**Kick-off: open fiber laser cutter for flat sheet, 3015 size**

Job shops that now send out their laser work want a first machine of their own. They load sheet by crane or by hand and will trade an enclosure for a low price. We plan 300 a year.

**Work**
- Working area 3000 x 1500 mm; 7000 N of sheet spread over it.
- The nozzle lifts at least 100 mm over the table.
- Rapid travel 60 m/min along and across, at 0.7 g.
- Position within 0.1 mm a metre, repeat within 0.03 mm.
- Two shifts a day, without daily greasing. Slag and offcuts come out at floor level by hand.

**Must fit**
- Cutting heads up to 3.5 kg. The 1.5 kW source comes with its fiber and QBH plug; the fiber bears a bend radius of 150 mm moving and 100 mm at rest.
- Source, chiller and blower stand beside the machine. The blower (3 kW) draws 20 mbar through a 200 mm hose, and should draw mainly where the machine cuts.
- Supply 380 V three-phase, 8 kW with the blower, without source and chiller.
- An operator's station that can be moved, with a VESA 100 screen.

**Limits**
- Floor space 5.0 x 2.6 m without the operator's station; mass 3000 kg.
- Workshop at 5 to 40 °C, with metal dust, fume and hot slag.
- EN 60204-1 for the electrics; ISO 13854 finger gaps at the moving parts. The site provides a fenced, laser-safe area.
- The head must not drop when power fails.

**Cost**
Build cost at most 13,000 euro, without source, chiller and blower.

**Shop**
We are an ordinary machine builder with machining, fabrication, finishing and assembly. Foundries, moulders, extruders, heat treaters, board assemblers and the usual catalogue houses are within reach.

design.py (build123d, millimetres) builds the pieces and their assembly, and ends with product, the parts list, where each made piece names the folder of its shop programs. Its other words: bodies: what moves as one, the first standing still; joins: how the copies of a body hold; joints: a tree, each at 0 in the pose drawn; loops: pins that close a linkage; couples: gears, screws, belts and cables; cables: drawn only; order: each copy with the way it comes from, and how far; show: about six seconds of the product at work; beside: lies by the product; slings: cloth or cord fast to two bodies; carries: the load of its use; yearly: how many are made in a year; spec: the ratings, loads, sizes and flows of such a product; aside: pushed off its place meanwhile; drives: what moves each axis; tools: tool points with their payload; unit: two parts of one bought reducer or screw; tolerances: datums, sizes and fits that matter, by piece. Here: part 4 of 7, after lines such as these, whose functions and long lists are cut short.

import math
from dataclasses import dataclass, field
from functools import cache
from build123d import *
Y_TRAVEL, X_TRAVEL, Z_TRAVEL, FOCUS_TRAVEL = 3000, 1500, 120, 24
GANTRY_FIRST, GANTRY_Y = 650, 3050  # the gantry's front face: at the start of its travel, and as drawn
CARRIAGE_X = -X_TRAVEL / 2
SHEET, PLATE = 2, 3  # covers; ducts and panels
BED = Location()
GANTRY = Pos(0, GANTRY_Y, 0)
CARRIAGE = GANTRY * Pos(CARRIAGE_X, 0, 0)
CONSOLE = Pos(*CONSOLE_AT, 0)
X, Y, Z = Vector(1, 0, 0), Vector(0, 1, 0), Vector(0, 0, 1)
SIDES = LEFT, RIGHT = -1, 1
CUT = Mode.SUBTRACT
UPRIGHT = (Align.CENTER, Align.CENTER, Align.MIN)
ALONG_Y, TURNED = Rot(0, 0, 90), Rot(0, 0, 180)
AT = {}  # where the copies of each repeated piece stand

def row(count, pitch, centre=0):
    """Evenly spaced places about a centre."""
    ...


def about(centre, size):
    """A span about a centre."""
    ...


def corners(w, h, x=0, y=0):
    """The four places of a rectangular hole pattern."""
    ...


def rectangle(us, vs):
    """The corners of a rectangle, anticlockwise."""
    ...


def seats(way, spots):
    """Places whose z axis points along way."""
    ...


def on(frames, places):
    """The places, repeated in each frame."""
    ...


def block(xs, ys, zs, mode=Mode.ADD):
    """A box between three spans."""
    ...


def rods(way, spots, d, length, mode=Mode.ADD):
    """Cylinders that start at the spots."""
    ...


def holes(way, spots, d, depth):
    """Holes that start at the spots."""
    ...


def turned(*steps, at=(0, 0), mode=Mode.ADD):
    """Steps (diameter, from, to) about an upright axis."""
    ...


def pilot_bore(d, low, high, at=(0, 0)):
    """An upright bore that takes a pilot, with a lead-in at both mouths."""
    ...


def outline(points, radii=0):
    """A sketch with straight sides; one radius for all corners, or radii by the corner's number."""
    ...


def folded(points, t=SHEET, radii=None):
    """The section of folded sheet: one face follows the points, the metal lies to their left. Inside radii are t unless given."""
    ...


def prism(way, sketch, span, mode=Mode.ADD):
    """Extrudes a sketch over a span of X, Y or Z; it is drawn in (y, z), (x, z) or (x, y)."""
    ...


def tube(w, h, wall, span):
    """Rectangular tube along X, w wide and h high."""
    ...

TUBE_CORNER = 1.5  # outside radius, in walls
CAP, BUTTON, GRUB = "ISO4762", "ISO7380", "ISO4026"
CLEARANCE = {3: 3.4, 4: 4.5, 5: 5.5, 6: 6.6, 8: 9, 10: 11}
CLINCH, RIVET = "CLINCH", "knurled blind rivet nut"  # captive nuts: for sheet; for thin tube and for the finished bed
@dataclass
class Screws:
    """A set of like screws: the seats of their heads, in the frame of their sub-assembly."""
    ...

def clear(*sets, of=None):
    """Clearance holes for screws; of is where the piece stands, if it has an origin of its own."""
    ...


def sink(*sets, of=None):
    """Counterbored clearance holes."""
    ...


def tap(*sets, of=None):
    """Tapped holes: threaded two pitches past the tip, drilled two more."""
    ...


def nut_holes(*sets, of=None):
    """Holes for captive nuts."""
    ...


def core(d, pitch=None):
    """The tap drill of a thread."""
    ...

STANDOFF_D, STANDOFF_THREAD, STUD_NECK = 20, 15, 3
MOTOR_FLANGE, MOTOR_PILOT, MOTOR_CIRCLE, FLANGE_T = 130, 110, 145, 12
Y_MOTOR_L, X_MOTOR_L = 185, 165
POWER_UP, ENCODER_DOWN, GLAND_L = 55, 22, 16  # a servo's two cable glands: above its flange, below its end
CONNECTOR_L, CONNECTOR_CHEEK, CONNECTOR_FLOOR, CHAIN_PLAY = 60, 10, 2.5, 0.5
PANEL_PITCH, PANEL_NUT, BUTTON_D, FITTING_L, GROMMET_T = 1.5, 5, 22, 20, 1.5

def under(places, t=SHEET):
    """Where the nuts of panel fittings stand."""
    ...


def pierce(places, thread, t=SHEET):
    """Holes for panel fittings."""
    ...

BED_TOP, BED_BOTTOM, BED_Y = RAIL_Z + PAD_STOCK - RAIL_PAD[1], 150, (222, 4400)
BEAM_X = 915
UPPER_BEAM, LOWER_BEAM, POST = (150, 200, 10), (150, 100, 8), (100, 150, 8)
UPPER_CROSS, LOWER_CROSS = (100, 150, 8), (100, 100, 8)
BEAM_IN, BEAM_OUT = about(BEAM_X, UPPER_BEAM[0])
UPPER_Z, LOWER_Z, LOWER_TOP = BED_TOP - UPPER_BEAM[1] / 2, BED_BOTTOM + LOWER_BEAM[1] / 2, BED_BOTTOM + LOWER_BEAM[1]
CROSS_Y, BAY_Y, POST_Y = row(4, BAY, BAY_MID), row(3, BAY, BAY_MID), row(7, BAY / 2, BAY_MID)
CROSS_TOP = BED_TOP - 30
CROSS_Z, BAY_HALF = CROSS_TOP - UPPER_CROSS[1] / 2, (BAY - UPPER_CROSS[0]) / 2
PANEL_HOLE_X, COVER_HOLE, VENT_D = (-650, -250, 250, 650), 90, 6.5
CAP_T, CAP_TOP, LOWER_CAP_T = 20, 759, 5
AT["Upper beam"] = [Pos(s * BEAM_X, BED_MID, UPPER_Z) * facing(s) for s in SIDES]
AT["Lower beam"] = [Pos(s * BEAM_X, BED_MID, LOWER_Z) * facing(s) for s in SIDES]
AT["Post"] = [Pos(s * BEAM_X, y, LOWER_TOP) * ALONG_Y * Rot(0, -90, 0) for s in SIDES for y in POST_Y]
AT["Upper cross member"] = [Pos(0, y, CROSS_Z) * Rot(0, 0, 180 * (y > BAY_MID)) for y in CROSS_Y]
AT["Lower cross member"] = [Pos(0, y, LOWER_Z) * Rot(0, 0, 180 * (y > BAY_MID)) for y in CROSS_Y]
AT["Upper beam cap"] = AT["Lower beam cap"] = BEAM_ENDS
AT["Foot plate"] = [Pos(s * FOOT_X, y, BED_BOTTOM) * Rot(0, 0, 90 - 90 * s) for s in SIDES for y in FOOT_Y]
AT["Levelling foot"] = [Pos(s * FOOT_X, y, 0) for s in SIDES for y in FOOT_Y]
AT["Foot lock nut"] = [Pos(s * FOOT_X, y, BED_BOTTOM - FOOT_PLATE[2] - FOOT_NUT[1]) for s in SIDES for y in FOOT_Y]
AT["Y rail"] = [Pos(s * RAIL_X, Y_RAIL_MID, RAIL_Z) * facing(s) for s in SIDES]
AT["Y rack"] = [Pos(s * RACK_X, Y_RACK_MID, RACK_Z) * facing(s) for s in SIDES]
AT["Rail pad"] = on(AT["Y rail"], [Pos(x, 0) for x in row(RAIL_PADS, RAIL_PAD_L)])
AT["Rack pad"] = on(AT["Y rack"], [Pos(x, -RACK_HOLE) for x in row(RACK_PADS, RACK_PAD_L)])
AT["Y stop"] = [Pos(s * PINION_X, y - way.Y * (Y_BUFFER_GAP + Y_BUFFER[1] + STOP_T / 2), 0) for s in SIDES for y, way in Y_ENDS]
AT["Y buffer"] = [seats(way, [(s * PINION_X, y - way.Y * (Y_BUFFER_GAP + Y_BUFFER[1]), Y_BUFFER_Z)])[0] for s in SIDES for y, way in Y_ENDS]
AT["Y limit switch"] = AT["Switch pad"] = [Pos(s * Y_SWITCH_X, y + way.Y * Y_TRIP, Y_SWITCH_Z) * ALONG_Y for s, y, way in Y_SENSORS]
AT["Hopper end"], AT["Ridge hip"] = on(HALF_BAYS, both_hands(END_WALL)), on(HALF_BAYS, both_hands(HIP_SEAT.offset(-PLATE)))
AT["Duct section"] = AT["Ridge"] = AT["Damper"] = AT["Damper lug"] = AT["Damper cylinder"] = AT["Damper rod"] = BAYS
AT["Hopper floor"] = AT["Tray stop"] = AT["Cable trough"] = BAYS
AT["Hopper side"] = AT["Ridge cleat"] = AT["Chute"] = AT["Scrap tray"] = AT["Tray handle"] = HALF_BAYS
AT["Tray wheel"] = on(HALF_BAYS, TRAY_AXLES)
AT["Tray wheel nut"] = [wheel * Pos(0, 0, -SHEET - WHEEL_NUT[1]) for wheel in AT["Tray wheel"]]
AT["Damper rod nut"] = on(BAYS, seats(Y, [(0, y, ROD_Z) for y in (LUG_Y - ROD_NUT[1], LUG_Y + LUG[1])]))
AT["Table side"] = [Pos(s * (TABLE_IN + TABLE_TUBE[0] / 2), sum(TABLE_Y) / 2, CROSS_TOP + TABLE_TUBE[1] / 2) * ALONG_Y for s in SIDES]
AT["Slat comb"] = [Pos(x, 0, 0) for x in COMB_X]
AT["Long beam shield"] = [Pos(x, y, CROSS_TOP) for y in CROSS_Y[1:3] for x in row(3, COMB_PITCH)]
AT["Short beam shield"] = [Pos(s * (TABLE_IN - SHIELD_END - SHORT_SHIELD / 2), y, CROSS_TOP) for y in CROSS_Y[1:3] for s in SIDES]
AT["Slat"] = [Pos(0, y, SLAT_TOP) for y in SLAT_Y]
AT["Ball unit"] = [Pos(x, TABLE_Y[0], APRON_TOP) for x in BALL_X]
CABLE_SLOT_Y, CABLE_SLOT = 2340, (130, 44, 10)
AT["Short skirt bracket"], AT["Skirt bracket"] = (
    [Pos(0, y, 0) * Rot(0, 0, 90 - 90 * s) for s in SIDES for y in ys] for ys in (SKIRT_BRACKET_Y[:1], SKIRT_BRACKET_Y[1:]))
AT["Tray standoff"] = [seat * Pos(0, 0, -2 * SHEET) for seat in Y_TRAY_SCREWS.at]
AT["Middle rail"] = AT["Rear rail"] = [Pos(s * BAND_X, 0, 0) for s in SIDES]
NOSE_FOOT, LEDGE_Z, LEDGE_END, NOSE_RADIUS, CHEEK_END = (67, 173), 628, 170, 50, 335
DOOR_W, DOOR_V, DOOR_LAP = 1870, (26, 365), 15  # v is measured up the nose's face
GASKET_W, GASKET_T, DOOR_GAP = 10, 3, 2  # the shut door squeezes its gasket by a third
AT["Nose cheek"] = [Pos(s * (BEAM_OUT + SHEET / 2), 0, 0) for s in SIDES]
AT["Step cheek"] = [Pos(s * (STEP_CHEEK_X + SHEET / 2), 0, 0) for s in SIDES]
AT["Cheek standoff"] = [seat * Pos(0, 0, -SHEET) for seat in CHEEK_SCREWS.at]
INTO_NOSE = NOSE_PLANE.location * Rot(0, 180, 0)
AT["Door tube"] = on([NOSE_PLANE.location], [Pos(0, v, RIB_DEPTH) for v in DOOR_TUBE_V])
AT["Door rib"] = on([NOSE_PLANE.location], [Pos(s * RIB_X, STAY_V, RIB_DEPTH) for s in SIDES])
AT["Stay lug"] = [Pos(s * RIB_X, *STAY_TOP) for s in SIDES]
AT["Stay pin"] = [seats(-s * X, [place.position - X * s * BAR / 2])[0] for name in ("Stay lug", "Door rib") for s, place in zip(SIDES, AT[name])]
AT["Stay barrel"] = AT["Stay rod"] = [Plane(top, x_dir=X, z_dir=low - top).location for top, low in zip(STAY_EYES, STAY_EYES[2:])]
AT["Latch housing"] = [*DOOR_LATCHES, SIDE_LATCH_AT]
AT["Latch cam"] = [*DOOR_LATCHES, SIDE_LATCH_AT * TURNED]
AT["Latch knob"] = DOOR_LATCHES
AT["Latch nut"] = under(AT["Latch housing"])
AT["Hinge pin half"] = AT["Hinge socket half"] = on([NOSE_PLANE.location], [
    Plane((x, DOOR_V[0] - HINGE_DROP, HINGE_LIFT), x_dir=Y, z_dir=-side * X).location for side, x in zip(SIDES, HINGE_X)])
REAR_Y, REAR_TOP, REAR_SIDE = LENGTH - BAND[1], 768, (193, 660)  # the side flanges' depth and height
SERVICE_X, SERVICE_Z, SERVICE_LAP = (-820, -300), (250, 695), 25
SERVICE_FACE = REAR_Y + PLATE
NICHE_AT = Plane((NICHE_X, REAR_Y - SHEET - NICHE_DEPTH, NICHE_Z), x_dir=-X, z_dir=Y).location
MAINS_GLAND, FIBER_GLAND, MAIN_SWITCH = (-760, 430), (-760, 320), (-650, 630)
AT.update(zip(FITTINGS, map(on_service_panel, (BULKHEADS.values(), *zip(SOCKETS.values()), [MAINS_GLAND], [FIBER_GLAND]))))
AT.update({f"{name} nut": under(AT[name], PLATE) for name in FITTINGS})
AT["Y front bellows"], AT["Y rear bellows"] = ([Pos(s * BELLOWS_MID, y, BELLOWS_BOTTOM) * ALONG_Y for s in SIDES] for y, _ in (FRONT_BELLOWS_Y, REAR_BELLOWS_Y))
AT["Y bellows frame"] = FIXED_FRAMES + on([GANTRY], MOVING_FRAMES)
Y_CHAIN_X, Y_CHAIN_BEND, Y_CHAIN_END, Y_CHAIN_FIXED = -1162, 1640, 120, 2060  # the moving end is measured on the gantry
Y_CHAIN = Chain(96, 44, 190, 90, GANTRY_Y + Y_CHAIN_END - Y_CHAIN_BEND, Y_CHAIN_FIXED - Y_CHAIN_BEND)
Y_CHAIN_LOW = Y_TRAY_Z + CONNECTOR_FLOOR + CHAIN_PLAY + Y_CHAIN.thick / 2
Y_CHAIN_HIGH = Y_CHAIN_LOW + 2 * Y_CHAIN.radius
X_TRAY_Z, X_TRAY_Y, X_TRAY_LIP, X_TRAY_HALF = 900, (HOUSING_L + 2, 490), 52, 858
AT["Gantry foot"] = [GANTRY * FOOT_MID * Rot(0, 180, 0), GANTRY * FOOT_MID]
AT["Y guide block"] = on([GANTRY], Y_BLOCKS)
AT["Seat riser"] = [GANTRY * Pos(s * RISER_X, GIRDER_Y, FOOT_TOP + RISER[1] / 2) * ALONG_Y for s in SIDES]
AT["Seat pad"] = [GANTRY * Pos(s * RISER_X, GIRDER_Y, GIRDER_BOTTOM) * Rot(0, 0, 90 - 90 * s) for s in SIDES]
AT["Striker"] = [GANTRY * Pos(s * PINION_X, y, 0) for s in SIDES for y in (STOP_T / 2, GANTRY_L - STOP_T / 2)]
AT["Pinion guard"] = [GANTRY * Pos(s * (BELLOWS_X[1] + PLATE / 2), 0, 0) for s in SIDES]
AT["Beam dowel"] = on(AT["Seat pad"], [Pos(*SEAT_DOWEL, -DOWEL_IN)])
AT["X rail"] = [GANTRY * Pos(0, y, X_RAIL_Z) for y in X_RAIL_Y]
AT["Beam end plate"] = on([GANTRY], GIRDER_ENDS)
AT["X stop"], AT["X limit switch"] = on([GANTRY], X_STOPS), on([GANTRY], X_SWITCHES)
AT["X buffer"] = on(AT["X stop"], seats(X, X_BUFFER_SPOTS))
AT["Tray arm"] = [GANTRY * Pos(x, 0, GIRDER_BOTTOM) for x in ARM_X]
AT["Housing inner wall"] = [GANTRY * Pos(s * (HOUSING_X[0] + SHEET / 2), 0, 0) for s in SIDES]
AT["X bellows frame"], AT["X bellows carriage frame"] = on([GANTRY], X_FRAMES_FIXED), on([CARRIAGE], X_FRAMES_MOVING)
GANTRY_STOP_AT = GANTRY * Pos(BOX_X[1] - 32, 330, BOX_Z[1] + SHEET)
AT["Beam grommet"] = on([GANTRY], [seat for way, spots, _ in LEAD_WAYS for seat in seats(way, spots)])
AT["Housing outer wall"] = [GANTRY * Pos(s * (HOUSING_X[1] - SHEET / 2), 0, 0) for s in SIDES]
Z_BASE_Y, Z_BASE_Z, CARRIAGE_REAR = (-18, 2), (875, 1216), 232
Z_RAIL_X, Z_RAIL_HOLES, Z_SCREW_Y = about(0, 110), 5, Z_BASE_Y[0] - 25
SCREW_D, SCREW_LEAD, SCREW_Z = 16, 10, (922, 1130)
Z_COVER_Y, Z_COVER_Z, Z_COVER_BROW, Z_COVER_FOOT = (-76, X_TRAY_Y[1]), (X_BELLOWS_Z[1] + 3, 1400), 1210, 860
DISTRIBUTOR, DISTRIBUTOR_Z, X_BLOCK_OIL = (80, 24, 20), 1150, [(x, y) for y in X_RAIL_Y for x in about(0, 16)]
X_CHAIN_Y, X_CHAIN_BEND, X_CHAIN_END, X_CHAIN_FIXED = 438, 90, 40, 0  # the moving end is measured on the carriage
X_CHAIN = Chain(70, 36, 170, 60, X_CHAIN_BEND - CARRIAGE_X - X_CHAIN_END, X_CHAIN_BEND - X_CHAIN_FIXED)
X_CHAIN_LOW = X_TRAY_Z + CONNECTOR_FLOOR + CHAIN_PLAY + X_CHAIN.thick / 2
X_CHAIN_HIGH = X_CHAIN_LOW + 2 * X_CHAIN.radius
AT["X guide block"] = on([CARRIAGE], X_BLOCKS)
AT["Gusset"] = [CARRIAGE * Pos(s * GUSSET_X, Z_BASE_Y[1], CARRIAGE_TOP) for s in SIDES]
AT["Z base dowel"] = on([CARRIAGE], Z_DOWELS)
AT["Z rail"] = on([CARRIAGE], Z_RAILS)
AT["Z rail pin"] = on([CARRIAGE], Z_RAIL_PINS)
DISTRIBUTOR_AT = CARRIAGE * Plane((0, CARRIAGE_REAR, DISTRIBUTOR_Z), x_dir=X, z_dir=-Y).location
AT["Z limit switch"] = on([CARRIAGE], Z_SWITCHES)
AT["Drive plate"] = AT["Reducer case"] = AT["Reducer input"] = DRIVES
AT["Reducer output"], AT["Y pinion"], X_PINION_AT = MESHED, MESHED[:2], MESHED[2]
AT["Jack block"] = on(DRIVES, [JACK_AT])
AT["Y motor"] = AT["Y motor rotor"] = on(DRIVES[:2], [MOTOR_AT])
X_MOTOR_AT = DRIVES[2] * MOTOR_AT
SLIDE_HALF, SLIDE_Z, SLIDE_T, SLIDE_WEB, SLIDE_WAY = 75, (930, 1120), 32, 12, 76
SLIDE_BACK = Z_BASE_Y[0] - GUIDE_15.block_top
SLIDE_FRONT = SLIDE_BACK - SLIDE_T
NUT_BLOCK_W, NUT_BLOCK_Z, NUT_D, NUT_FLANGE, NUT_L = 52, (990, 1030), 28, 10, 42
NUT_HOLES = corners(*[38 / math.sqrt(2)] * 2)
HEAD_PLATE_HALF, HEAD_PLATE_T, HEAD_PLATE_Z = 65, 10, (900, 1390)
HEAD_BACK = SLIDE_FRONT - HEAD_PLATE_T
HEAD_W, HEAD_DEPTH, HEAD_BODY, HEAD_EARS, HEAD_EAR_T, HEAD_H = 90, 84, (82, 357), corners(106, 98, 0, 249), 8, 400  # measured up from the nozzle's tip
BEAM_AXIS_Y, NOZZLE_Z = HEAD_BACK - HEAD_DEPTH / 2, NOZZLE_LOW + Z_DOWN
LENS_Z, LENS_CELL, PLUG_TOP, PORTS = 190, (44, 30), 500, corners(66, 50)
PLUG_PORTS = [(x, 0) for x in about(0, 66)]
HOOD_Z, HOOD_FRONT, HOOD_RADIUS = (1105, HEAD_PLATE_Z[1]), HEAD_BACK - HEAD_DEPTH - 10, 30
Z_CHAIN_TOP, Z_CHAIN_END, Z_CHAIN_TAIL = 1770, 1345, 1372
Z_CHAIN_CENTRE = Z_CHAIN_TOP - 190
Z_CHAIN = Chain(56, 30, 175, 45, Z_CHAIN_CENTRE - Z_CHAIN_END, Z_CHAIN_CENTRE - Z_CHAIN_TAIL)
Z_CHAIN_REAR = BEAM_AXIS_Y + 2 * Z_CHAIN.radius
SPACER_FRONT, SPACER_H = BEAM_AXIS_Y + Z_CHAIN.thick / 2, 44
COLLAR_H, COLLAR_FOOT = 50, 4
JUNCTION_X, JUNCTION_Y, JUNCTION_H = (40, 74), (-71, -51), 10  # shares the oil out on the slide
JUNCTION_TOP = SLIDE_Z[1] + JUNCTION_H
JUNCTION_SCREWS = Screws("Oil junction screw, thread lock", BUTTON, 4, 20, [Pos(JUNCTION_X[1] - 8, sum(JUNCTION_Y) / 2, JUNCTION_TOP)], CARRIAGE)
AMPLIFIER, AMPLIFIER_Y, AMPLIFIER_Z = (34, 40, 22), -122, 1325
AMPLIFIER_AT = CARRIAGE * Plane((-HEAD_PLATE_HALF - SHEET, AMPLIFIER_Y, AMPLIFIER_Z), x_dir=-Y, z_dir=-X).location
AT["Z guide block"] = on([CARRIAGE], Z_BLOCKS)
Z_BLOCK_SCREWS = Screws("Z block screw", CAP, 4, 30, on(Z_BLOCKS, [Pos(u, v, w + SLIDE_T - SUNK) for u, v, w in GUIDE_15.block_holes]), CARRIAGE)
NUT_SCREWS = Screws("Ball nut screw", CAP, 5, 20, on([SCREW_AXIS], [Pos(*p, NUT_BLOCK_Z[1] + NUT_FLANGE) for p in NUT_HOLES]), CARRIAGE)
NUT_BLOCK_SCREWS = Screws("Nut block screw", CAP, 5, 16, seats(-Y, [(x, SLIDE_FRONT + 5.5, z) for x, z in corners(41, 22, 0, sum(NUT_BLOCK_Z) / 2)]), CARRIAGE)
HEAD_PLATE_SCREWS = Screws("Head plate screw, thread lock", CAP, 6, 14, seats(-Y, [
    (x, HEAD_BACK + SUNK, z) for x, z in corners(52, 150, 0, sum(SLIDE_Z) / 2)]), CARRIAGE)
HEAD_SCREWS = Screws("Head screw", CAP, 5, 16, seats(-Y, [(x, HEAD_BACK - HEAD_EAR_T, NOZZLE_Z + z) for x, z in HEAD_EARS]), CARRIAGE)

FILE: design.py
HOOD_SCREWS = Screws("Hood screw, thread lock", BUTTON, 4, 10, [seat for s in SIDES for seat in seats(s * X, [
    (s * (HEAD_PLATE_HALF + SHEET), HEAD_BACK + HEAD_PLATE_T / 2, z) for z in (HOOD_Z[0] + 45, HOOD_Z[1] - 60)])], CARRIAGE)
Z_CHAIN_SCREWS = Screws("Z chain screw", CAP, 5, 65, seats(-Y, [(w, BEAM_AXIS_Y - Z_CHAIN.thick / 2, Z_CHAIN_CENTRE - u) for u, w in Z_CHAIN.end_holes]), CARRIAGE)
Z_CHAIN_END_SCREWS = Screws("Z chain end screw, thread lock", BUTTON, 5, 10, [
    Pos(x, Z_CHAIN_REAR, Z_COVER_Z[1] + COLLAR_FOOT) for x in about(0, Z_CHAIN.width + 36)], CARRIAGE, CLINCH, COLLAR_FOOT)


def make_z_slide():
    with BuildPart() as slide:
        prism(Y, outline(rectangle(about(0, 2 * SLIDE_HALF), SLIDE_Z), 3), (SLIDE_FRONT, SLIDE_BACK))
        block(about(0, SLIDE_WAY), (SLIDE_FRONT + SLIDE_WEB, SLIDE_BACK), SLIDE_Z, CUT)
        sink(Z_BLOCK_SCREWS, NUT_BLOCK_SCREWS)
        tap(HEAD_PLATE_SCREWS, JUNCTION_SCREWS)
    return slide.part


def make_oil_junction():
    with BuildPart() as junction:
        prism(Z, outline(rectangle(JUNCTION_X, JUNCTION_Y), 2), (SLIDE_Z[1], JUNCTION_TOP))
        clear(JUNCTION_SCREWS)
    return junction.part


def make_nut_block():
    with BuildPart() as housing:
        prism(Z, outline(rectangle(about(0, NUT_BLOCK_W), (SLIDE_FRONT + SLIDE_WEB, Z_BASE_Y[0] - 3)), 1), NUT_BLOCK_Z)
        pilot_bore(NUT_D, *NUT_BLOCK_Z, at=(0, Z_SCREW_Y))
        tap(NUT_SCREWS, NUT_BLOCK_SCREWS)
    return housing.part


def make_ball_nut():
    """Flanged to DIN 69051."""
    top = NUT_BLOCK_Z[1]
    with BuildPart() as nut:
        turned((48, top, top + NUT_FLANGE), (NUT_D - 0.03, top - NUT_L, top))
        block(about(0, 48), about(0, 40), (top - NUT_L, top + NUT_FLANGE), Mode.INTERSECT)
        turned((SCREW_D + 0.1, top - NUT_L, top + NUT_FLANGE), mode=CUT)
        holes(Z, [(*p, top) for p in NUT_HOLES], CLEARANCE[5], NUT_FLANGE)
    return nut.part


def make_z_pad(zs):
    """A buffer ring round the screw, on a bearing block; the ball nut meets it."""
    with BuildPart() as pad:
        turned((NUT_D, *zs))
        turned((SCREW_D + 5, *zs), mode=CUT)
    return pad.part


def make_head_plate():
    with BuildPart() as plate:
        prism(Y, outline(rectangle(about(0, 2 * HEAD_PLATE_HALF), HEAD_PLATE_Z), 6), (HEAD_BACK, SLIDE_FRONT))
        sink(HEAD_PLATE_SCREWS)
        tap(HEAD_SCREWS, HOOD_SCREWS, Z_CHAIN_SCREWS)
    return plate.part


def make_cutting_head():
    """From the top: QBH socket, collimator, focus unit, window drawers, sensor body. The nozzle's tip is the origin."""
    low, high = HEAD_BODY
    back, front = HEAD_DEPTH / 2, -HEAD_DEPTH / 2
    with BuildPart() as head:
        prism(Z, outline(rectangle(about(0, HEAD_W), (front, back)), 5), HEAD_BODY)
        for z in {z for _, z in HEAD_EARS}:
            prism(Y, outline(rectangle(about(0, HEAD_W + 32), about(z, 24)), 8), (back - HEAD_EAR_T, back))
        turned((72, 40, low), (46, 32, 40), (36, high, high + 8), (48, high + 8, HEAD_H))
        for z, tall in ((110, 22), (136, 22), (160, 16), (186, 28)):  # status lamps, two windows, centring module
            block(about(0, HEAD_W - 10), (front - 2, front), about(z, tall))
        rods(-Y, [(x, front, z) for x in about(0, 62) for z in (136, 160, 186)], 11, 7)
        rods(Z, [(*p, high) for p in PORTS + PLUG_PORTS], 14, 22)  # water in and out, cutting gas, control plug; water to the fiber plug and back
        turned((20, 32, high), (LENS_CELL[0] + 0.1, *about(LENS_Z, LENS_CELL[1] + FOCUS_TRAVEL + 0.2)), (19, high, HEAD_H), mode=CUT)
        holes(-Y, [(x, back, z) for x, z in HEAD_EARS], CLEARANCE[5], HEAD_EAR_T)
    return head.part


def make_focus_lens():
    """The 30 mm lens in its driven cell."""
    with BuildPart() as cell:
        turned((LENS_CELL[0], *about(LENS_Z, LENS_CELL[1])))
        turned((30, LENS_Z - LENS_CELL[1], LENS_Z - 3), (30, LENS_Z + 3, LENS_Z + LENS_CELL[1]), mode=CUT)
    return cell.part


def make_ceramic_ring():
    with BuildPart() as ring:
        turned((40, 20, 32), (28, 14, 20), (20, 32, 39))
        turned((11, 14, 39), mode=CUT)
    return ring.part


def make_nozzle():
    with BuildPart() as nozzle:
        with BuildSketch(Plane.XZ):
            Polygon((1, 0), (2.5, 0), (14, 10), (14, 14), (5.5, 14), (5.5, 19), (4, 19), (4, 8), align=None)
        revolve(axis=Axis.Z)
    return nozzle.part


def make_fiber_plug():
    """QBH."""
    with BuildPart() as plug:
        turned((19, HEAD_H - 35, HEAD_H), (30, HEAD_H, PLUG_TOP - 30), (16, PLUG_TOP - 30, PLUG_TOP))
    return plug.part


def make_head_hood():
    half = HEAD_PLATE_HALF + SHEET
    with BuildPart() as hood:
        points = [(-half, SLIDE_FRONT), (-half, HOOD_FRONT), (half, HOOD_FRONT), (half, SLIDE_FRONT)]
        prism(Z, folded(points, radii={1: HOOD_RADIUS, 2: HOOD_RADIUS}), HOOD_Z)
        clear(HOOD_SCREWS)
        nut_holes(AMPLIFIER_SCREWS, of=CARRIAGE)
    return hood.part


def make_chain_spacer():
    with BuildPart() as spacer:
        block(about(0, Z_CHAIN.width + 4), (SPACER_FRONT, HEAD_BACK), (Z_CHAIN_END, Z_CHAIN_END + SPACER_H))
        clear(Z_CHAIN_SCREWS)
    return spacer.part


def make_z_chain_end():
    """The fixed end bracket, on top of the Z cover. The last link snaps onto pivots in its cheeks, which are left off"""
    top, inside = Z_COVER_Z[1], Z_CHAIN.width + 2 * CHAIN_PLAY
    with BuildPart() as end:
        block(about(0, inside + 52), about(Z_CHAIN_REAR, Z_CHAIN.thick + 14), (top, top + COLLAR_FOOT))
        block(about(0, inside + 12), about(Z_CHAIN_REAR, Z_CHAIN.thick + 14), (top, top + COLLAR_H))
        block(about(0, inside), about(Z_CHAIN_REAR, Z_CHAIN.thick + 2 * CHAIN_PLAY), (top, top + COLLAR_H), CUT)
        clear(Z_CHAIN_END_SCREWS)
    return end.part


# ---------------------------------------------------------------- console: measured from the foot of its column
# Base and toe are solid bar, which keeps the 66 kg console's weight low: it takes about 140 N at the monitor's top to tip it, from any side.
BASE_BAR, BASE_X, BASE_Y, BASE_CROSS_Y, CASTOR_H, CASTOR_IN, CASTOR_STEM = (30, 30), 320, (-480, 200), (-370, 0), 70, 20, (8, 12)
COLUMN, COLUMN_TOP, TOE_END, BLEND_R, BLEND_LAP = (170, 40, 3), 1120, -420, 50, 12
BASE_TOP = CASTOR_H + BASE_BAR[1]
TOE_Z, COLUMN_FACE = BASE_TOP + COLUMN[1] / 2, -COLUMN[1] / 2
DESK_HALF = 227
DESK = [(COLUMN_FACE - 8, 930), (-300, 850), (-250, 675), (COLUMN_FACE - 8, 630)]  # its side, in (y, z)
DESK_RETURN, DESK_CABLE_Z, CONDUIT_Z, MONITOR_CABLE_Z, CABLE_HOLE = 26, 700, 180, 1040, 28
BUTTON_X, BUTTON_DOWN, DESK_STOP = [-170, *row(8, 40, 40)], 62, (-170, 150)
MONITOR, MONITOR_Z, MONITOR_T, MONITOR_HUMP, VESA = (440, 275), 1265, 18, 19, 100
BRACKET_HALF, BRACKET_Z = 62, (1060, 1330)
COMPUTER, COMPUTER_Z = (230, 100, 60), 780
CONDUIT_D, CONDUIT_HOLE, CONDUIT_X = 32, 36, -450  # the floor conduit, and where it rises into the wiring duct

DESK_DOWN = (Vector(0, *DESK[1]) - Vector(0, *DESK[0])).normalized()
DESK_TOP = Plane((0, *DESK[0]), x_dir=X, z_dir=DESK_DOWN.cross(X))
AT["Base side"] = [CONSOLE * Pos(s * BASE_X, sum(BASE_Y) / 2, BASE_TOP - BASE_BAR[1] / 2) * ALONG_Y for s in SIDES]
AT["Base cross bar"] = [CONSOLE * Pos(0, y, BASE_TOP - BASE_BAR[1] / 2) for y in BASE_CROSS_Y]
CASTOR_X = about(0, BASE_Y[1] - BASE_Y[0] - 2 * CASTOR_IN)
AT["Castor"] = on(AT["Base side"], [Pos(x, 0, -BASE_BAR[1] / 2) for x in CASTOR_X])
COLUMN_AT = CONSOLE * Plane((0, 0, TOE_Z), x_dir=Z, z_dir=Y).location
TOE_AT = CONSOLE * Plane((0, 0, TOE_Z), x_dir=-Y, z_dir=-Z).location
BUTTONS = on([DESK_TOP.location], [Pos(x, -BUTTON_DOWN, 0) for x in BUTTON_X])
DESK_STOP_AT = DESK_TOP.location * Pos(DESK_STOP[0], -DESK_STOP[1], 0)
AT["Push button"] = on([CONSOLE], BUTTONS)
AT["Emergency stop button"] = [CONSOLE * DESK_STOP_AT, GANTRY_STOP_AT]
AT["Button nut"] = under(AT["Push button"] + AT["Emergency stop button"])
AT["Column grommet"] = on([CONSOLE], seats(-Y, [(0, COLUMN_FACE, z) for z in (DESK_CABLE_Z, MONITOR_CABLE_Z)]))
CONDUIT_GROMMET_AT = CONSOLE * seats(Y, [(0, -COLUMN_FACE, CONDUIT_Z)])[0]
DESK_BACK = COLUMN_FACE - SHEET
DESK_SCREWS = Screws("Desk screw", BUTTON, 6, 12, seats(-Y, [(x, DESK_BACK, z) for x, z in corners(130, 160, 0, COMPUTER_Z)]), CONSOLE, RIVET, SHEET, COLUMN[2])
SHELL_SCREWS = Screws("Desk shell screw", BUTTON, 5, 8, seats(Y, [
    (x, COLUMN_FACE, z) for x in about(0, 330) for z in (DESK[0][1] - 16, DESK[3][1] + 16)]), CONSOLE, CLINCH)
COMPUTER_SCREWS = Screws("Computer screw", BUTTON, 4, 8, seats(-Y, [(x, DESK_BACK - PLATE, COMPUTER_Z) for x in about(0, COMPUTER[0] + 20)]), CONSOLE, CLINCH, PLATE)
BRACKET_SCREWS = Screws("Monitor bracket screw", BUTTON, 6, 12, seats(-Y, [(x, COLUMN_FACE - PLATE, z) for x, z in corners(90, 26, 0, BRACKET_Z[0] + 28)]),
                        CONSOLE, RIVET, PLATE, COLUMN[2])
MONITOR_SCREWS = Screws("Monitor screw", BUTTON, 4, 10, seats(Y, [(x, COLUMN_FACE, z) for x, z in corners(VESA, VESA, 0, MONITOR_Z)]), CONSOLE)
MONITOR_BACK = COLUMN_FACE - PLATE


@cache
def make_base_side():
    thread, stem = CASTOR_STEM
    spots = [(x, 0, -BASE_BAR[1] / 2) for x in CASTOR_X]
    with BuildPart() as side:
        Box(BASE_Y[1] - BASE_Y[0], *BASE_BAR)
        holes(Z, spots, thread, stem + 3)
        holes(Z, spots, core(thread), stem + 6)
    return side.part


@cache
def make_base_cross_bar():
    with BuildPart() as bar:
        Box(2 * BASE_X - BASE_BAR[0], *BASE_BAR)
    return bar.part


@cache
def make_castor():
    """Stem, fork and wheel as one body"""
    with BuildPart() as castor:
        turned((CASTOR_STEM[0], 0, CASTOR_STEM[1]), (30, -10, 0))
        prism(Y, outline([(-14, -10), (-26, -52), (-8, -52), (14, -10)]), about(0, 26))
        rods(Y, [(-16, -10, 25 - CASTOR_H)], 50, 20)
    return castor.part


def mitre():
    """Cuts column or toe, which lie along X, at 45 degrees through the origin."""
    reach = COLUMN[1]
    prism(Y, outline([(-reach, reach), (reach, -reach), (-reach, -reach)]), about(0, 2 * COLUMN[0]), CUT)


def make_column():
    with BuildPart() as column:
        tube(*COLUMN, (-COLUMN[1], COLUMN_TOP - TOE_Z))
        mitre()
        nut_holes(DESK_SCREWS, BRACKET_SCREWS, of=COLUMN_AT)
        holes(Z, [(z - TOE_Z, 0, COLUMN_FACE) for z in (DESK_CABLE_Z, MONITOR_CABLE_Z)], CABLE_HOLE, COLUMN[2])
        holes(-Z, [(CONDUIT_Z - TOE_Z, 0, -COLUMN_FACE)], CONDUIT_HOLE, COLUMN[2])
    return column.part


def make_column_toe():
    with BuildPart() as toe:
        block((-COLUMN[1], -TOE_END), about(0, COLUMN[0]), about(0, COLUMN[1]))
        mitre()
    return toe.part


def make_column_blend():
    """Rounds the corner between column and toe."""
    top, reach = BASE_TOP + COLUMN[1], BLEND_R + SHEET + BLEND_LAP
    with BuildPart() as blend:
        prism(X, folded([(COLUMN_FACE - reach, top), (COLUMN_FACE, top), (COLUMN_FACE, top + reach)], radii={1: BLEND_R}), about(0, COLUMN[0] - 10))
    return blend.part


@cache
def make_column_cap():
    with BuildPart() as cap:
        prism(Z, outline(rectangle(about(0, COLUMN[0]), about(0, COLUMN[1])), TUBE_CORNER * COLUMN[2]), (0, SHEET))
    return cap.part


def make_desk_body():
    """The white back and both cheeks."""
    side = [(0, DESK[0][1]), *DESK, (0, DESK[3][1])]
    with BuildPart() as body:
        points = [(DESK_HALF, DESK[1][0]), (DESK_HALF, COLUMN_FACE), (-DESK_HALF, COLUMN_FACE), (-DESK_HALF, DESK[1][0])]
        prism(Z, folded(points), (DESK[3][1], DESK[0][1]))
        prism(X, outline(side, {2: 2 * SHEET, 3: 2 * SHEET}), about(0, 4 * DESK_HALF), Mode.INTERSECT)
        clear(DESK_SCREWS, SHELL_SCREWS)
        nut_holes(COMPUTER_SCREWS)
        holes(-Y, [(0, COLUMN_FACE, DESK_CABLE_Z)], CABLE_HOLE + 8, SHEET)
    return body.part

def make_desk_shell():
    """The orange top, front and bottom."""
    def at_back(a, b):
        return DESK_BACK, a[1] + (b[1] - a[1]) * (DESK_BACK - a[0]) / (b[0] - a[0])

    points = [(DESK_BACK, DESK[0][1] - DESK_RETURN), at_back(*DESK[:2]), *DESK[1:3], at_back(*DESK[2:]), (DESK_BACK, DESK[3][1] + DESK_RETURN)]
    with BuildPart() as shell:
        prism(X, folded(points), about(0, 2 * (DESK_HALF - 2 * SHEET)))
        pierce([*BUTTONS, DESK_STOP_AT], BUTTON_D)
        nut_holes(SHELL_SCREWS)
    return shell.part


def make_computer():
    w, h, deep = COMPUTER
    with BuildPart() as computer:
        block(about(0, w), (DESK_BACK - deep, DESK_BACK), about(COMPUTER_Z, h))
        block(about(0, w + 40), (DESK_BACK - PLATE, DESK_BACK), about(COMPUTER_Z, 60))
        with Locations(*[(x, DESK_BACK - deep, COMPUTER_Z) for x in row(14, 15)]):
            Box(8, 20, h, mode=CUT)  # cooling fins
        clear(COMPUTER_SCREWS)
    return computer.part


def make_monitor_bracket():
    with BuildPart() as bracket:
        prism(Y, outline(rectangle(about(0, 2 * BRACKET_HALF), BRACKET_Z), 8), (MONITOR_BACK, COLUMN_FACE))
        clear(BRACKET_SCREWS, MONITOR_SCREWS)
    return bracket.part


def make_monitor():
    """19 inch, VESA 100."""
    back = MONITOR_BACK - MONITOR_HUMP
    front = back - MONITOR_T
    with BuildPart() as monitor:
        prism(Y, outline(rectangle(about(0, MONITOR[0]), about(MONITOR_Z, MONITOR[1])), 4), (front, back))
        prism(Y, outline(rectangle(about(0, 300), about(MONITOR_Z, 200)), 20), (back, MONITOR_BACK))
        block(about(0, MONITOR[0] - 16), (front, front + 1.5), about(MONITOR_Z + 4, MONITOR[1] - 24), CUT)
        rods(-Z, [(x, (front + back) / 2, MONITOR_Z - MONITOR[1] / 2) for x in row(5, 24)], 12, 5)  # keys
        holes(-Y, [(x, MONITOR_BACK, z) for x, z in corners(VESA, VESA, 0, MONITOR_Z)], 4, 10)
    return monitor.part


# ---------------------------------------------------------------- electrical panel behind the door, and gas panel
CABINET_BACK, BOSS_L = CROSS_Y[0] - UPPER_CROSS[0] / 2, 10
PANEL_BACK = CABINET_BACK - BOSS_L
# Floor, roof, back, sides and wings close the room behind the nose. A filter fan holds it over the shop's pressure, so its laps blow outward.
CABINET_FRONT, ROOF_FRONT, ROOF_Z, CABINET_LAP = NOSE_FOOT[0] + 18, LEDGE_END - 20, LEDGE_Z - SHEET - 1, 25
CABINET_Z = (LOWER_TOP, BED_TOP - UPPER_BEAM[1])  # between the side beams
FAN_AT, FAN_FLANGE, FAN_BODY, FAN_HOLES, FAN_DEPTH, OUTLET_FILTER_DEPTH = (303, 385), 150, 118, corners(134, 134), 70, 25
ENTRY_AT, ENTRY = (-776, 283), (110, 50, 6)
PANEL = Plane((0, PANEL_BACK - PLATE, 0), x_dir=X, z_dir=-Y).location  # its x and y are the machine's x and z
PANEL_HALF, PANEL_Z, DEVICE_Z = 700, (175, 590), 450
GAS_PANEL = Plane((0, CROSS_Y[-1] + UPPER_CROSS[0] / 2 + BOSS_L + PLATE, 0), x_dir=-X, z_dir=Y).location
GAS_PANEL_X = (200, 700)
TRUNK_Z, TRUNK_H, TRUNK_DEPTH, TRUNK_HALF, FINGER, FINGER_SLOT = 292, 60, 80, 690, 25, 14
EAR_T, EAR = 3.5, 14  # the mounting ears of a device
BIG_DRIVE, SMALL_DRIVE, CONTROLLER, FILTER = (75, 160, 180), (60, 160, 150), (200, 120, 60), (60, 130, 60)
DRIVE_X, Z_DRIVE_X, CONTROLLER_X, BOARD_X, FILTER_X = (-625, -525, -425), -325, -175, 25, 625
DIN_X, DIN_RAIL = (110, 575), (35, 7.5, 1)  # EN 60715 top-hat rail
SUPPLY, SAFETY_RELAY, CONTACTOR, BREAKER, TERMINALS = (60, 125, 110), (23, 100, 110), (45, 80, 90), (54, 85, 70), (72, 60, 48)
SUPPLY_X, SAFETY_RELAY_X, CONTACTOR_X, STARTER_X, BREAKER_X, TERMINALS_X = 225, 275, (312, 360), 410, 461, 525
SMALL_BREAKER, Z_BREAKER_X, DRIVE_BREAKER_X = (18, *BREAKER[1:]), 125, 165
BOARD, BOARD_HOLES, BOARD_LIFT, BOARD_PLUG_Y, BOARD_SUPPLY_X = (150, 80, 1.6), corners(140, 70), 8, 32, 50
REGULATOR, GAS_VALVE, PROPORTIONAL, MANIFOLD = (50, 130, 55), (36, 80, 45), (52, 100, 52), (80, 90, 40)
GAS_VALVE_X, PROPORTIONAL_X, MANIFOLD_X, GAS_Z = (400, 550), 640, 280, 420  # nitrogen, then oxygen
TEE, TEE_X, TEE_Z = (40, 30, 36), sum(GAS_VALVE_X) / 2, 520

AT["Servo drive"] = [PANEL * Pos(x, DEVICE_Z) for x in DRIVE_X]
AT["Contactor"] = [PANEL * Pos(x, DEVICE_Z) for x in CONTACTOR_X]
AT["Gas valve"] = [GAS_PANEL * Pos(x, GAS_Z) for x in GAS_VALVE_X]
BOARD_AT = PANEL * Pos(BOARD_X, DEVICE_Z, BOARD_LIFT)
AT["Board standoff"] = on([BOARD_AT], [Pos(*p, -BOARD_LIFT - PLATE) for p in BOARD_HOLES])


def ears(size, x=0, y=0):
    return [(x, y + v, EAR_T) for v in about(0, size[1] + EAR)]


PANEL_SCREWS = Screws("Electrical panel screw", BUTTON, 6, 12, [Pos(x, z, 0) for x in PANEL_HOLE_X for z in (LOWER_Z, CROSS_Z)], PANEL)
GAS_PANEL_SCREWS = Screws("Gas panel screw", BUTTON, 6, 12, [Pos(x, z, 0) for x in PANEL_HOLE_X[2:] for z in (LOWER_Z, CROSS_Z)], GAS_PANEL)
DEVICE_SCREWS = Screws("Device screw", BUTTON, 5, 10, [Pos(p) for size, x in (
    *((BIG_DRIVE, x) for x in DRIVE_X), (SMALL_DRIVE, Z_DRIVE_X), (CONTROLLER, CONTROLLER_X), (FILTER, FILTER_X))
    for p in ears(size, x, DEVICE_Z)], PANEL, CLINCH, EAR_T, PLATE)
VALVE_SCREWS = Screws("Valve screw", BUTTON, 5, 10, [Pos(p) for device in (
    (TEE, TEE_X, TEE_Z), *((GAS_VALVE, x, GAS_Z) for x in GAS_VALVE_X), (PROPORTIONAL, PROPORTIONAL_X, GAS_Z), (MANIFOLD, MANIFOLD_X, GAS_Z))
    for p in ears(*device)], GAS_PANEL, CLINCH, EAR_T, PLATE)
REGULATOR_SCREWS = Screws("Regulator screw", BUTTON, 5, 10, [Pos(p) for p in ears(REGULATOR)], NICHE_AT, CLINCH, EAR_T, PLATE)
DISTRIBUTOR_SCREWS = Screws("Oil distributor screw, thread lock", BUTTON, 5, 10, [
    CARRIAGE.inverse() * DISTRIBUTOR_AT * Pos(p) for p in ears(DISTRIBUTOR)], CARRIAGE, CLINCH, EAR_T, PLATE)
AMPLIFIER_SCREWS = Screws("Amplifier screw, thread lock", BUTTON, 5, 10, [
    CARRIAGE.inverse() * AMPLIFIER_AT * Pos(p) for p in ears(AMPLIFIER)], CARRIAGE, CLINCH, EAR_T)
FAN_SEATS = [Plane((s * (BEAM_IN - PLATE), *FAN_AT), x_dir=Y, z_dir=-s * X).location for s in SIDES]  # outlet filter, fan
FAN_SCREWS = Screws("Fan screw", BUTTON, 5, 12, on(FAN_SEATS, [Pos(*p, EAR_T) for p in FAN_HOLES]), BED, RIVET, EAR_T, PLATE)
AT["Cabinet side"] = [Pos(s * (BEAM_IN - PLATE / 2), 0, 0) for s in SIDES]
AT["Cabinet wing"] = [Pos(s * (BEAM_X - PLATE / 2), BED_Y[0], 0) for s in SIDES]
CABLE_ENTRY_AT = Plane((ENTRY_AT[0], CABINET_BACK - PLATE, ENTRY_AT[1]), x_dir=X, z_dir=-Y).location
DIN_SCREWS = Screws("DIN rail screw", BUTTON, 5, 8, [Pos(x, DEVICE_Z, DIN_RAIL[2]) for x in (DIN_X[0] + 15, DIN_X[1] - 15)], PANEL, CLINCH, DIN_RAIL[2], PLATE)
TRUNK_SCREWS = Screws("Wiring duct screw", BUTTON, 5, 8, [Pos(x, TRUNK_Z, SHEET) for x in row(3, 600)], PANEL, CLINCH, SHEET, PLATE)
BOARD_SCREWS = Screws("Board screw", CAP, 3, 8, [Pos(*p, BOARD[2]) for p in BOARD_HOLES], BOARD_AT)
AT["Panel boss"] = [screws.frame * seat * Pos(0, 0, -PLATE) for screws in (PANEL_SCREWS, GAS_PANEL_SCREWS) for seat in screws.at]
CABINET_FLOOR = NOSE_FOOT[1] - 1
AT["Conduit grommet"] = [CONDUIT_GROMMET_AT, Pos(CONDUIT_X, PANEL_BACK - PLATE - TRUNK_DEPTH / 2, CABINET_FLOOR)]
EARTH_X = 760
AT["Earth stud"] = [*seats(-X, [(BEAM_IN, 300, 560)]), *[INTO_NOSE * Pos(-EARTH_X, v, t) for v, t in ((DOOR_V[1] + 15, SHEET), (110, -DOOR_GAP))],
                    *seats(-Y, [(MAIN_SWITCH[0] + 90, REAR_Y, 540), (SERVICE_X[1] + 40, REAR_Y - SHEET, 540)])]  # frame, nose, door, service panel, rear cover


@cache
def make_panel_boss():
    with BuildPart() as boss:
        turned((STANDOFF_D, -BOSS_L, 0))
        turned((PANEL_SCREWS.d, -BOSS_L, 0), mode=CUT)
    return boss.part


def cabinet_plan(front, caps):
    """From front to the first cross member between the side beams, and out to the nose's cheeks ahead of the beams' caps."""
    half = [(BEAM_OUT - 1, front), (BEAM_OUT - 1, caps), (BEAM_IN, caps), (BEAM_IN, CABINET_BACK)]
    return outline(half + [(-x, y) for x, y in half[::-1]])


def make_cabinet_roof():
    """The nose's ledge laps it."""
    with BuildPart() as roof:
        prism(Z, cabinet_plan(ROOF_FRONT, BED_Y[0] - CAP_T), (ROOF_Z - PLATE, ROOF_Z))
    return roof.part


def make_cabinet_floor():
    with BuildPart() as floor:
        prism(Z, cabinet_plan(CABINET_FRONT, BED_Y[0] - LOWER_CAP_T), (CABINET_FLOOR - PLATE, CABINET_FLOOR))
        holes(-Z, [AT["Conduit grommet"][1].position], CONDUIT_HOLE, PLATE)
    return floor.part


def make_cabinet_back():
    """Laps both cross members."""
    span = (CABINET_BACK - PLATE, CABINET_BACK)
    with BuildPart() as back:
        prism(Y, outline(rectangle((-BEAM_IN, BEAM_IN), (LOWER_TOP - CABINET_LAP, CROSS_TOP - UPPER_CROSS[1] + CABINET_LAP))), span)
        prism(Y, outline(rectangle(about(ENTRY_AT[0], ENTRY[0]), about(ENTRY_AT[1], ENTRY[1])), ENTRY[2]), span, CUT)
    return back.part


@cache
def make_cabinet_side():
    """Laps both side beams, and takes the fan or the outlet filter."""
    with BuildPart() as side:
        prism(X, outline(rectangle((BED_Y[0], CABINET_BACK - PLATE), (CABINET_Z[0] - CABINET_LAP, CABINET_Z[1] + CABINET_LAP))), about(0, PLATE))
        prism(X, outline(rectangle(*[about(middle, FAN_BODY - 6) for middle in FAN_AT]), 8), about(0, PLATE), CUT)
        nut_holes(FAN_SCREWS, of=AT["Cabinet side"][0])
    return side.part


@cache
def make_cabinet_wing():
    """Stands between the caps of the upper and the lower beam."""
    with BuildPart() as wing:
        prism(Y, outline(rectangle(about(0, UPPER_BEAM[0] + PLATE), CABINET_Z)), (-PLATE, 0))
    return wing.part


@cache
def make_filter(depth):
    """A louvred housing on a flange; its mat, which is changed from the door's side, and the fan's wheel are left off"""
    with BuildPart() as housing:
        prism(Z, outline(rectangle(*[about(0, FAN_FLANGE)] * 2), 6), (0, EAR_T))
        prism(Z, outline(rectangle(*[about(0, FAN_BODY)] * 2), 6), (0, depth))
        block(*[about(0, FAN_BODY - 8)] * 2, (0, depth - 3), CUT)
        for v in row(9, 12):
            block(about(0, FAN_BODY - 16), about(v, 7), (0, depth), CUT)
        holes(Z, [(*p, 0) for p in FAN_HOLES], CLEARANCE[5], EAR_T)
    return housing.part


def make_electrical_panel():
    with BuildPart() as panel:
        prism(Z, outline(rectangle((-PANEL_HALF, PANEL_HALF), PANEL_Z), 6), (-PLATE, 0))
        clear(PANEL_SCREWS)
        nut_holes(DEVICE_SCREWS, DIN_SCREWS, TRUNK_SCREWS)
        holes(-Z, [(BOARD_X + u, DEVICE_Z + v, 0) for u, v in BOARD_HOLES], 4.2, PLATE)
    return panel.part


def make_gas_panel():
    with BuildPart() as panel:
        prism(Z, outline(rectangle(GAS_PANEL_X, PANEL_Z), 6), (-PLATE, 0))
        clear(GAS_PANEL_SCREWS)
        nut_holes(VALVE_SCREWS)
    return panel.part


@cache
def make_device(size, sockets=0):
    """A boxed device with two ears, and plugs on its face."""
    w, h, deep = size
    with BuildPart() as device:
        prism(Z, outline(rectangle(about(0, w), about(0, h)), 3), (0, deep))
        block(about(0, min(w - 6, 40)), about(0, h + 2 * EAR), (0, EAR_T))
        for v in row(sockets, h / (sockets + 0.5)):
            block(about(0, 0.6 * w), about(v, 0.1 * h), (deep, deep + 8))
        holes(-Z, ears(size), CLEARANCE[5], EAR_T)
    return device.part


def make_din_rail():
    w, h, t = DIN_RAIL
    half = [(13.5, 0), (13.5, h - t), (w / 2, h - t), (w / 2, h), (13.5 - t, h), (13.5 - t, t)]
    with BuildPart() as rail:
        prism(X, outline(half + [(-u, v) for u, v in half[::-1]]), DIN_X)
        holes(Z, [(seat.position.X, 0, 0) for seat in DIN_SCREWS.at], CLEARANCE[5], t)
    return rail.part


@cache
def make_din_device(size):
    """A device whose spring foot grips the rail."""
    w, h, deep = size
    rail_w, rail_h, t = DIN_RAIL
    with BuildPart() as device:
        block(about(0, w), about(0, h), (rail_h - 4, 0.7 * deep))
        block(about(0, w), about(0, 0.6 * h), (0.7 * deep, deep))
        block(about(0, w), about(0, rail_w), (rail_h - t, rail_h), CUT)
        block(about(0, w), about(0, rail_w - 3), (0, rail_h), CUT)
        holes(-Z, [(u, v, 0.7 * deep) for u in row(int(w // 15), 15) for v in about(0, 0.8 * h)], 6, 8)  # terminal screws
    return device.part


def make_wiring_duct():
    low, high = about(TRUNK_Z, TRUNK_H)
    with BuildPart() as duct:
        block((-TRUNK_HALF, TRUNK_HALF), (low, high), (0, TRUNK_DEPTH))
        block((-TRUNK_HALF, TRUNK_HALF), (low + SHEET, high - SHEET), (SHEET, TRUNK_DEPTH), CUT)
        with Locations(*[(x, high, 10) for x in row(2 * (TRUNK_HALF // FINGER) + 1, FINGER)]):
            Box(FINGER_SLOT, 3 * SHEET, TRUNK_DEPTH, align=UPRIGHT, mode=CUT)
        holes(Y, [(CONDUIT_X, low, TRUNK_DEPTH / 2)], CONDUIT_D + 1, SHEET)
        with BuildSketch():
            with Locations(*TRUNK_SCREWS.at):
                SlotOverall(18, CLEARANCE[5] + 1)
        extrude(amount=SHEET, both=True, mode=CUT)
    return duct.part


def make_wiring_duct_lid():
    low, high = about(TRUNK_Z, TRUNK_H)
    with BuildPart() as lid:
        block((-TRUNK_HALF, TRUNK_HALF), (low - SHEET, high + SHEET), (TRUNK_DEPTH - 6, TRUNK_DEPTH + SHEET))
        block((-TRUNK_HALF, TRUNK_HALF), (low, high), (0, TRUNK_DEPTH), CUT)
    return lid.part


def make_output_board():
    """Switches the Z brake, both gas valves, the three damper valves and the oil pump."""
    with BuildPart() as board:
        prism(Z, outline(rectangle(about(0, BOARD[0]), about(0, BOARD[1]))), (0, BOARD[2]))
        holes(Z, [(*p, 0) for p in BOARD_HOLES], 3.2, BOARD[2])
    return board.part


def make_board_standoff():
    with BuildPart() as standoff:
        turned((4.2, 0, BOARD_LIFT + PLATE))
        turned((3, 0, BOARD_LIFT + PLATE), mode=CUT)
    return standoff.part


# ---------------------------------------------------------------- cables and hoses
BODY_FRAMES = {"bed": BED, "gantry": GANTRY, "carriage": CARRIAGE, "slide": CARRIAGE, "door": BED}
POWER, SIGNAL, LEAD, FIBER, WATER, GAS, AIR = (
    (9, "orange rubber"), (7, "green rubber"), (4, "black rubber"), (9, "yellow rubber"), (8, "blue rubber"), (10, "black rubber"), (6, "blue rubber"))
BRAKE_POWER, CONTROL, MAINS, WIRE, EARTH, CONDUIT, OIL = (
    (8, "orange rubber"), (7, "black rubber"), (13, "black rubber"), (5, "black rubber"), (4, "green rubber"), (CONDUIT_D, "black rubber"), (4, "white rubber"))
FINE_OIL, FINE_BEND = (3, "white rubber"), 9
PLUG_WATER = (6, "blue rubber")  # the head's own tube size; the long hoses are 8 x 6, and their push-in reducers at its ports are left off
BEND, FIBER_BEND = 3.5, 100  # radius: in diameters, and the least that the fiber bears
LANES, LAYERS = row(7, 10.8), about(0, 12)  # across the Y chain from its inner side, and up its lower run
PANEL_FACE = PANEL_BACK - PLATE
TRUNK_Y, TRUNK_LOW, TRUNK_MIDDLE, TRUNK_HIGH = PANEL_FACE - 36, TRUNK_Z - 13, TRUNK_Z - 5, TRUNK_Z + 6
BUNDLE_X, WIRING_X, TRAY_Y, TRAY_RUN = -790, row(6, 8, -750), 443, X_TRAY_Z + 15
GAS_FACE, INSIDE_PANEL = GAS_PANEL.position.Y, SERVICE_FACE - FITTING_L


def via(body, *points, bend=0):
    """Corners of a cable's way, in the body's frame."""
    return [(body, BODY_FRAMES[body].position + Vector(p), bend) for p in points]


def cable(kind, *legs):
    """A cable along its corners, each of them rounded."""
    (d, finish), stops, through = kind, [stop for leg in legs for stop in leg], []
    ways = [(b[1] - a[1]).normalized() for a, b in zip(stops, stops[1:])]
    for (body, corner, bend), arrives, leaves in zip(stops, ways[:1] + ways, ways + ways[-1:]):
        radius, half = bend or (FIBER_BEND if kind is FIBER else BEND * d), math.radians(arrives.get_angle(leaves)) / 2
        reach, sag = radius * math.tan(half), radius / math.cos(half) - radius
        crown = [(corner + (leaves - arrives).normalized() * sag, (arrives + leaves).normalized())] if sag > 25 else []
        for point, way in ((corner - arrives * reach, arrives), *crown, (corner + leaves * reach, leaves)):
            if not through or (point - Vector(through[-1][1])).length > 1:
                through.append([body, list(point), list(way)])
    return {"d": d, "finish": finish, "through": through}


def from_device(x, size, a, b):
    """Down from the panel, along the wiring duct and the trough, and up to the slot in the skirt."""
    x += FINGER * (1 if b < 0 else -1)
    return (via("bed", (x, TRUNK_Y + a, DEVICE_Z - size[1] / 2), (x, TRUNK_Y + a, TRUNK_LOW + b), (BUNDLE_X + a, TRUNK_Y + a, TRUNK_LOW + b))
            + via("bed", (BUNDLE_X + a, POST_Y[2] + 120, TRUNK_LOW + b), (BUNDLE_X + a, POST_Y[3] - 60, Y_CHAIN_LOW + b), bend=200)
            + via("bed", (BUNDLE_X + a, CABLE_SLOT_Y + a, Y_CHAIN_LOW + b), bend=120 + a))


def from_rear(a, b):
    """From the rear bay down into the trough, along it, and up to the slot in the skirt."""
    x, high, low = BUNDLE_X + 27 - a, Y_CHAIN_LOW + b, TRUNK_LOW + b
    return (via("bed", (x, CROSS_Y[-1] + 160, high), bend=150 - a)
            + via("bed", (x, CROSS_Y[-1] - 20, high), (x, POST_Y[5] + 220, low), (x, POST_Y[4] + 200, low), (x, POST_Y[4] - 130, high), bend=250)
            + via("bed", (x, CABLE_SLOT_Y + a, high), bend=150 - a))


def y_chain(a, b):
    """Through the Y chain and the chain box into the X tray."""
    x, r, apex = Y_CHAIN_X - a, Y_CHAIN.radius - b, Y_CHAIN_BEND - GANTRY_Y - Y_CHAIN.radius + b
    return (via("bed", (x, CABLE_SLOT_Y + a, Y_CHAIN_LOW + b), bend=80 + a) + via("bed", (x, Y_CHAIN_FIXED, Y_CHAIN_LOW + b))
            + via("gantry", (x, apex, Y_CHAIN_LOW + b), (x, apex, Y_CHAIN_HIGH - b), bend=r)
            + via("gantry", (x, Y_CHAIN_END + 45 + b / 2, Y_CHAIN_HIGH - b), (x, Y_CHAIN_END + 175 + b / 2, TRAY_RUN - b), bend=100)
            + via("gantry", (x, TRAY_Y + a, TRAY_RUN - b), bend=80 + a))


def x_chain(a, b, c, hop=0):
    """Along the tray and through the X chain, in its lane c."""
    y, apex = X_CHAIN_Y + c, X_CHAIN_BEND - CARRIAGE_X + X_CHAIN.radius + b
    return (via("gantry", (-650, TRAY_Y + a, TRAY_RUN - b), (-400, (TRAY_Y + a + y) / 2, TRAY_RUN - b + hop), (-150, y, X_CHAIN_LOW - b), bend=200)
            + via("gantry", (X_CHAIN_FIXED, y, X_CHAIN_LOW - b))
            + via("carriage", (apex, y, X_CHAIN_LOW - b), (apex, y, X_CHAIN_HIGH + b), bend=X_CHAIN.radius + b))


def off_x_chain(b, c, y):
    """Out of the X chain's lane c, and forward on the carriage to y."""
    x = -12 - 1.1 * c
    return via("carriage", (x, X_CHAIN_Y + c, X_CHAIN_HIGH + b), (x, y, X_CHAIN_HIGH + b))


def z_chain(u, v, port):
    """Through the Z chain, in its lane (u, v), down to a port of the head."""
    top, front, rear = Z_CHAIN_CENTRE + Z_CHAIN.radius + v, BEAM_AXIS_Y - v, Z_CHAIN_REAR + v
    splay = via("slide", (u, front, Z_CHAIN_END - 25), (port[0], BEAM_AXIS_Y + port[1], NOZZLE_Z + port[2] + 50), bend=60) if u else []
    return (via("carriage", (u, rear, Z_COVER_Z[1])) + via("slide", (u, rear, top), (u, front, top), bend=Z_CHAIN.radius + v) + splay
            + via("slide", (port[0], BEAM_AXIS_Y + port[1], NOZZLE_Z + port[2])))


def gland(motor, size, length, b, body):
    """A servo's power gland (upper layer) or encoder gland, in its body's frame."""
    return (BODY_FRAMES[body].inverse() * motor * Pos(0, -size / 2 - GLAND_L, POWER_UP if b > 0 else length - ENCODER_DOWN)).position


def y_motor_cable(side, b):
    k = SIDES.index(side)
    a, end = LANES[k], gland(AT["Y motor"][k], MOTOR_FLANGE, Y_MOTOR_L, b, "gantry")
    turn = [(-780 + b, TRAY_Y + a, TRAY_RUN - b), (-780 + b, end.Y, end.Z)] if side == LEFT else [
        (-720, TRAY_Y + a, TRAY_RUN - b), (-450, end.Y + 40, TRAY_RUN - b), (550, end.Y + 40, TRAY_RUN - b), (760, end.Y, end.Z)]
    return cable(POWER if b > 0 else SIGNAL, from_device(DRIVE_X[k], BIG_DRIVE, a, b), y_chain(a, b), via("gantry", *turn, end))


def over_fiber(b, c, x, z):
    """A servo's cable on the carriage: over the fiber, and on past the X motor at (x, z)."""
    high = X_CHAIN_HIGH + b + 42
    return off_x_chain(b, c, 375) + via("carriage", (-28 - 1.1 * c, 320, high), (x, 255, high), (x, 170, z))


def x_motor_cable(b):
    a, c, x, end = LANES[3], 0, -71, gland(X_MOTOR_AT, MOTOR_FLANGE, X_MOTOR_L, b, "carriage")
    return cable(POWER if b > 0 else SIGNAL, from_device(DRIVE_X[2], BIG_DRIVE, a, b), y_chain(a, b), x_chain(a, b, c), over_fiber(b, c, x, end.Z),
                 via("carriage", (x, 3, end.Z), (0, 3, end.Z), end))
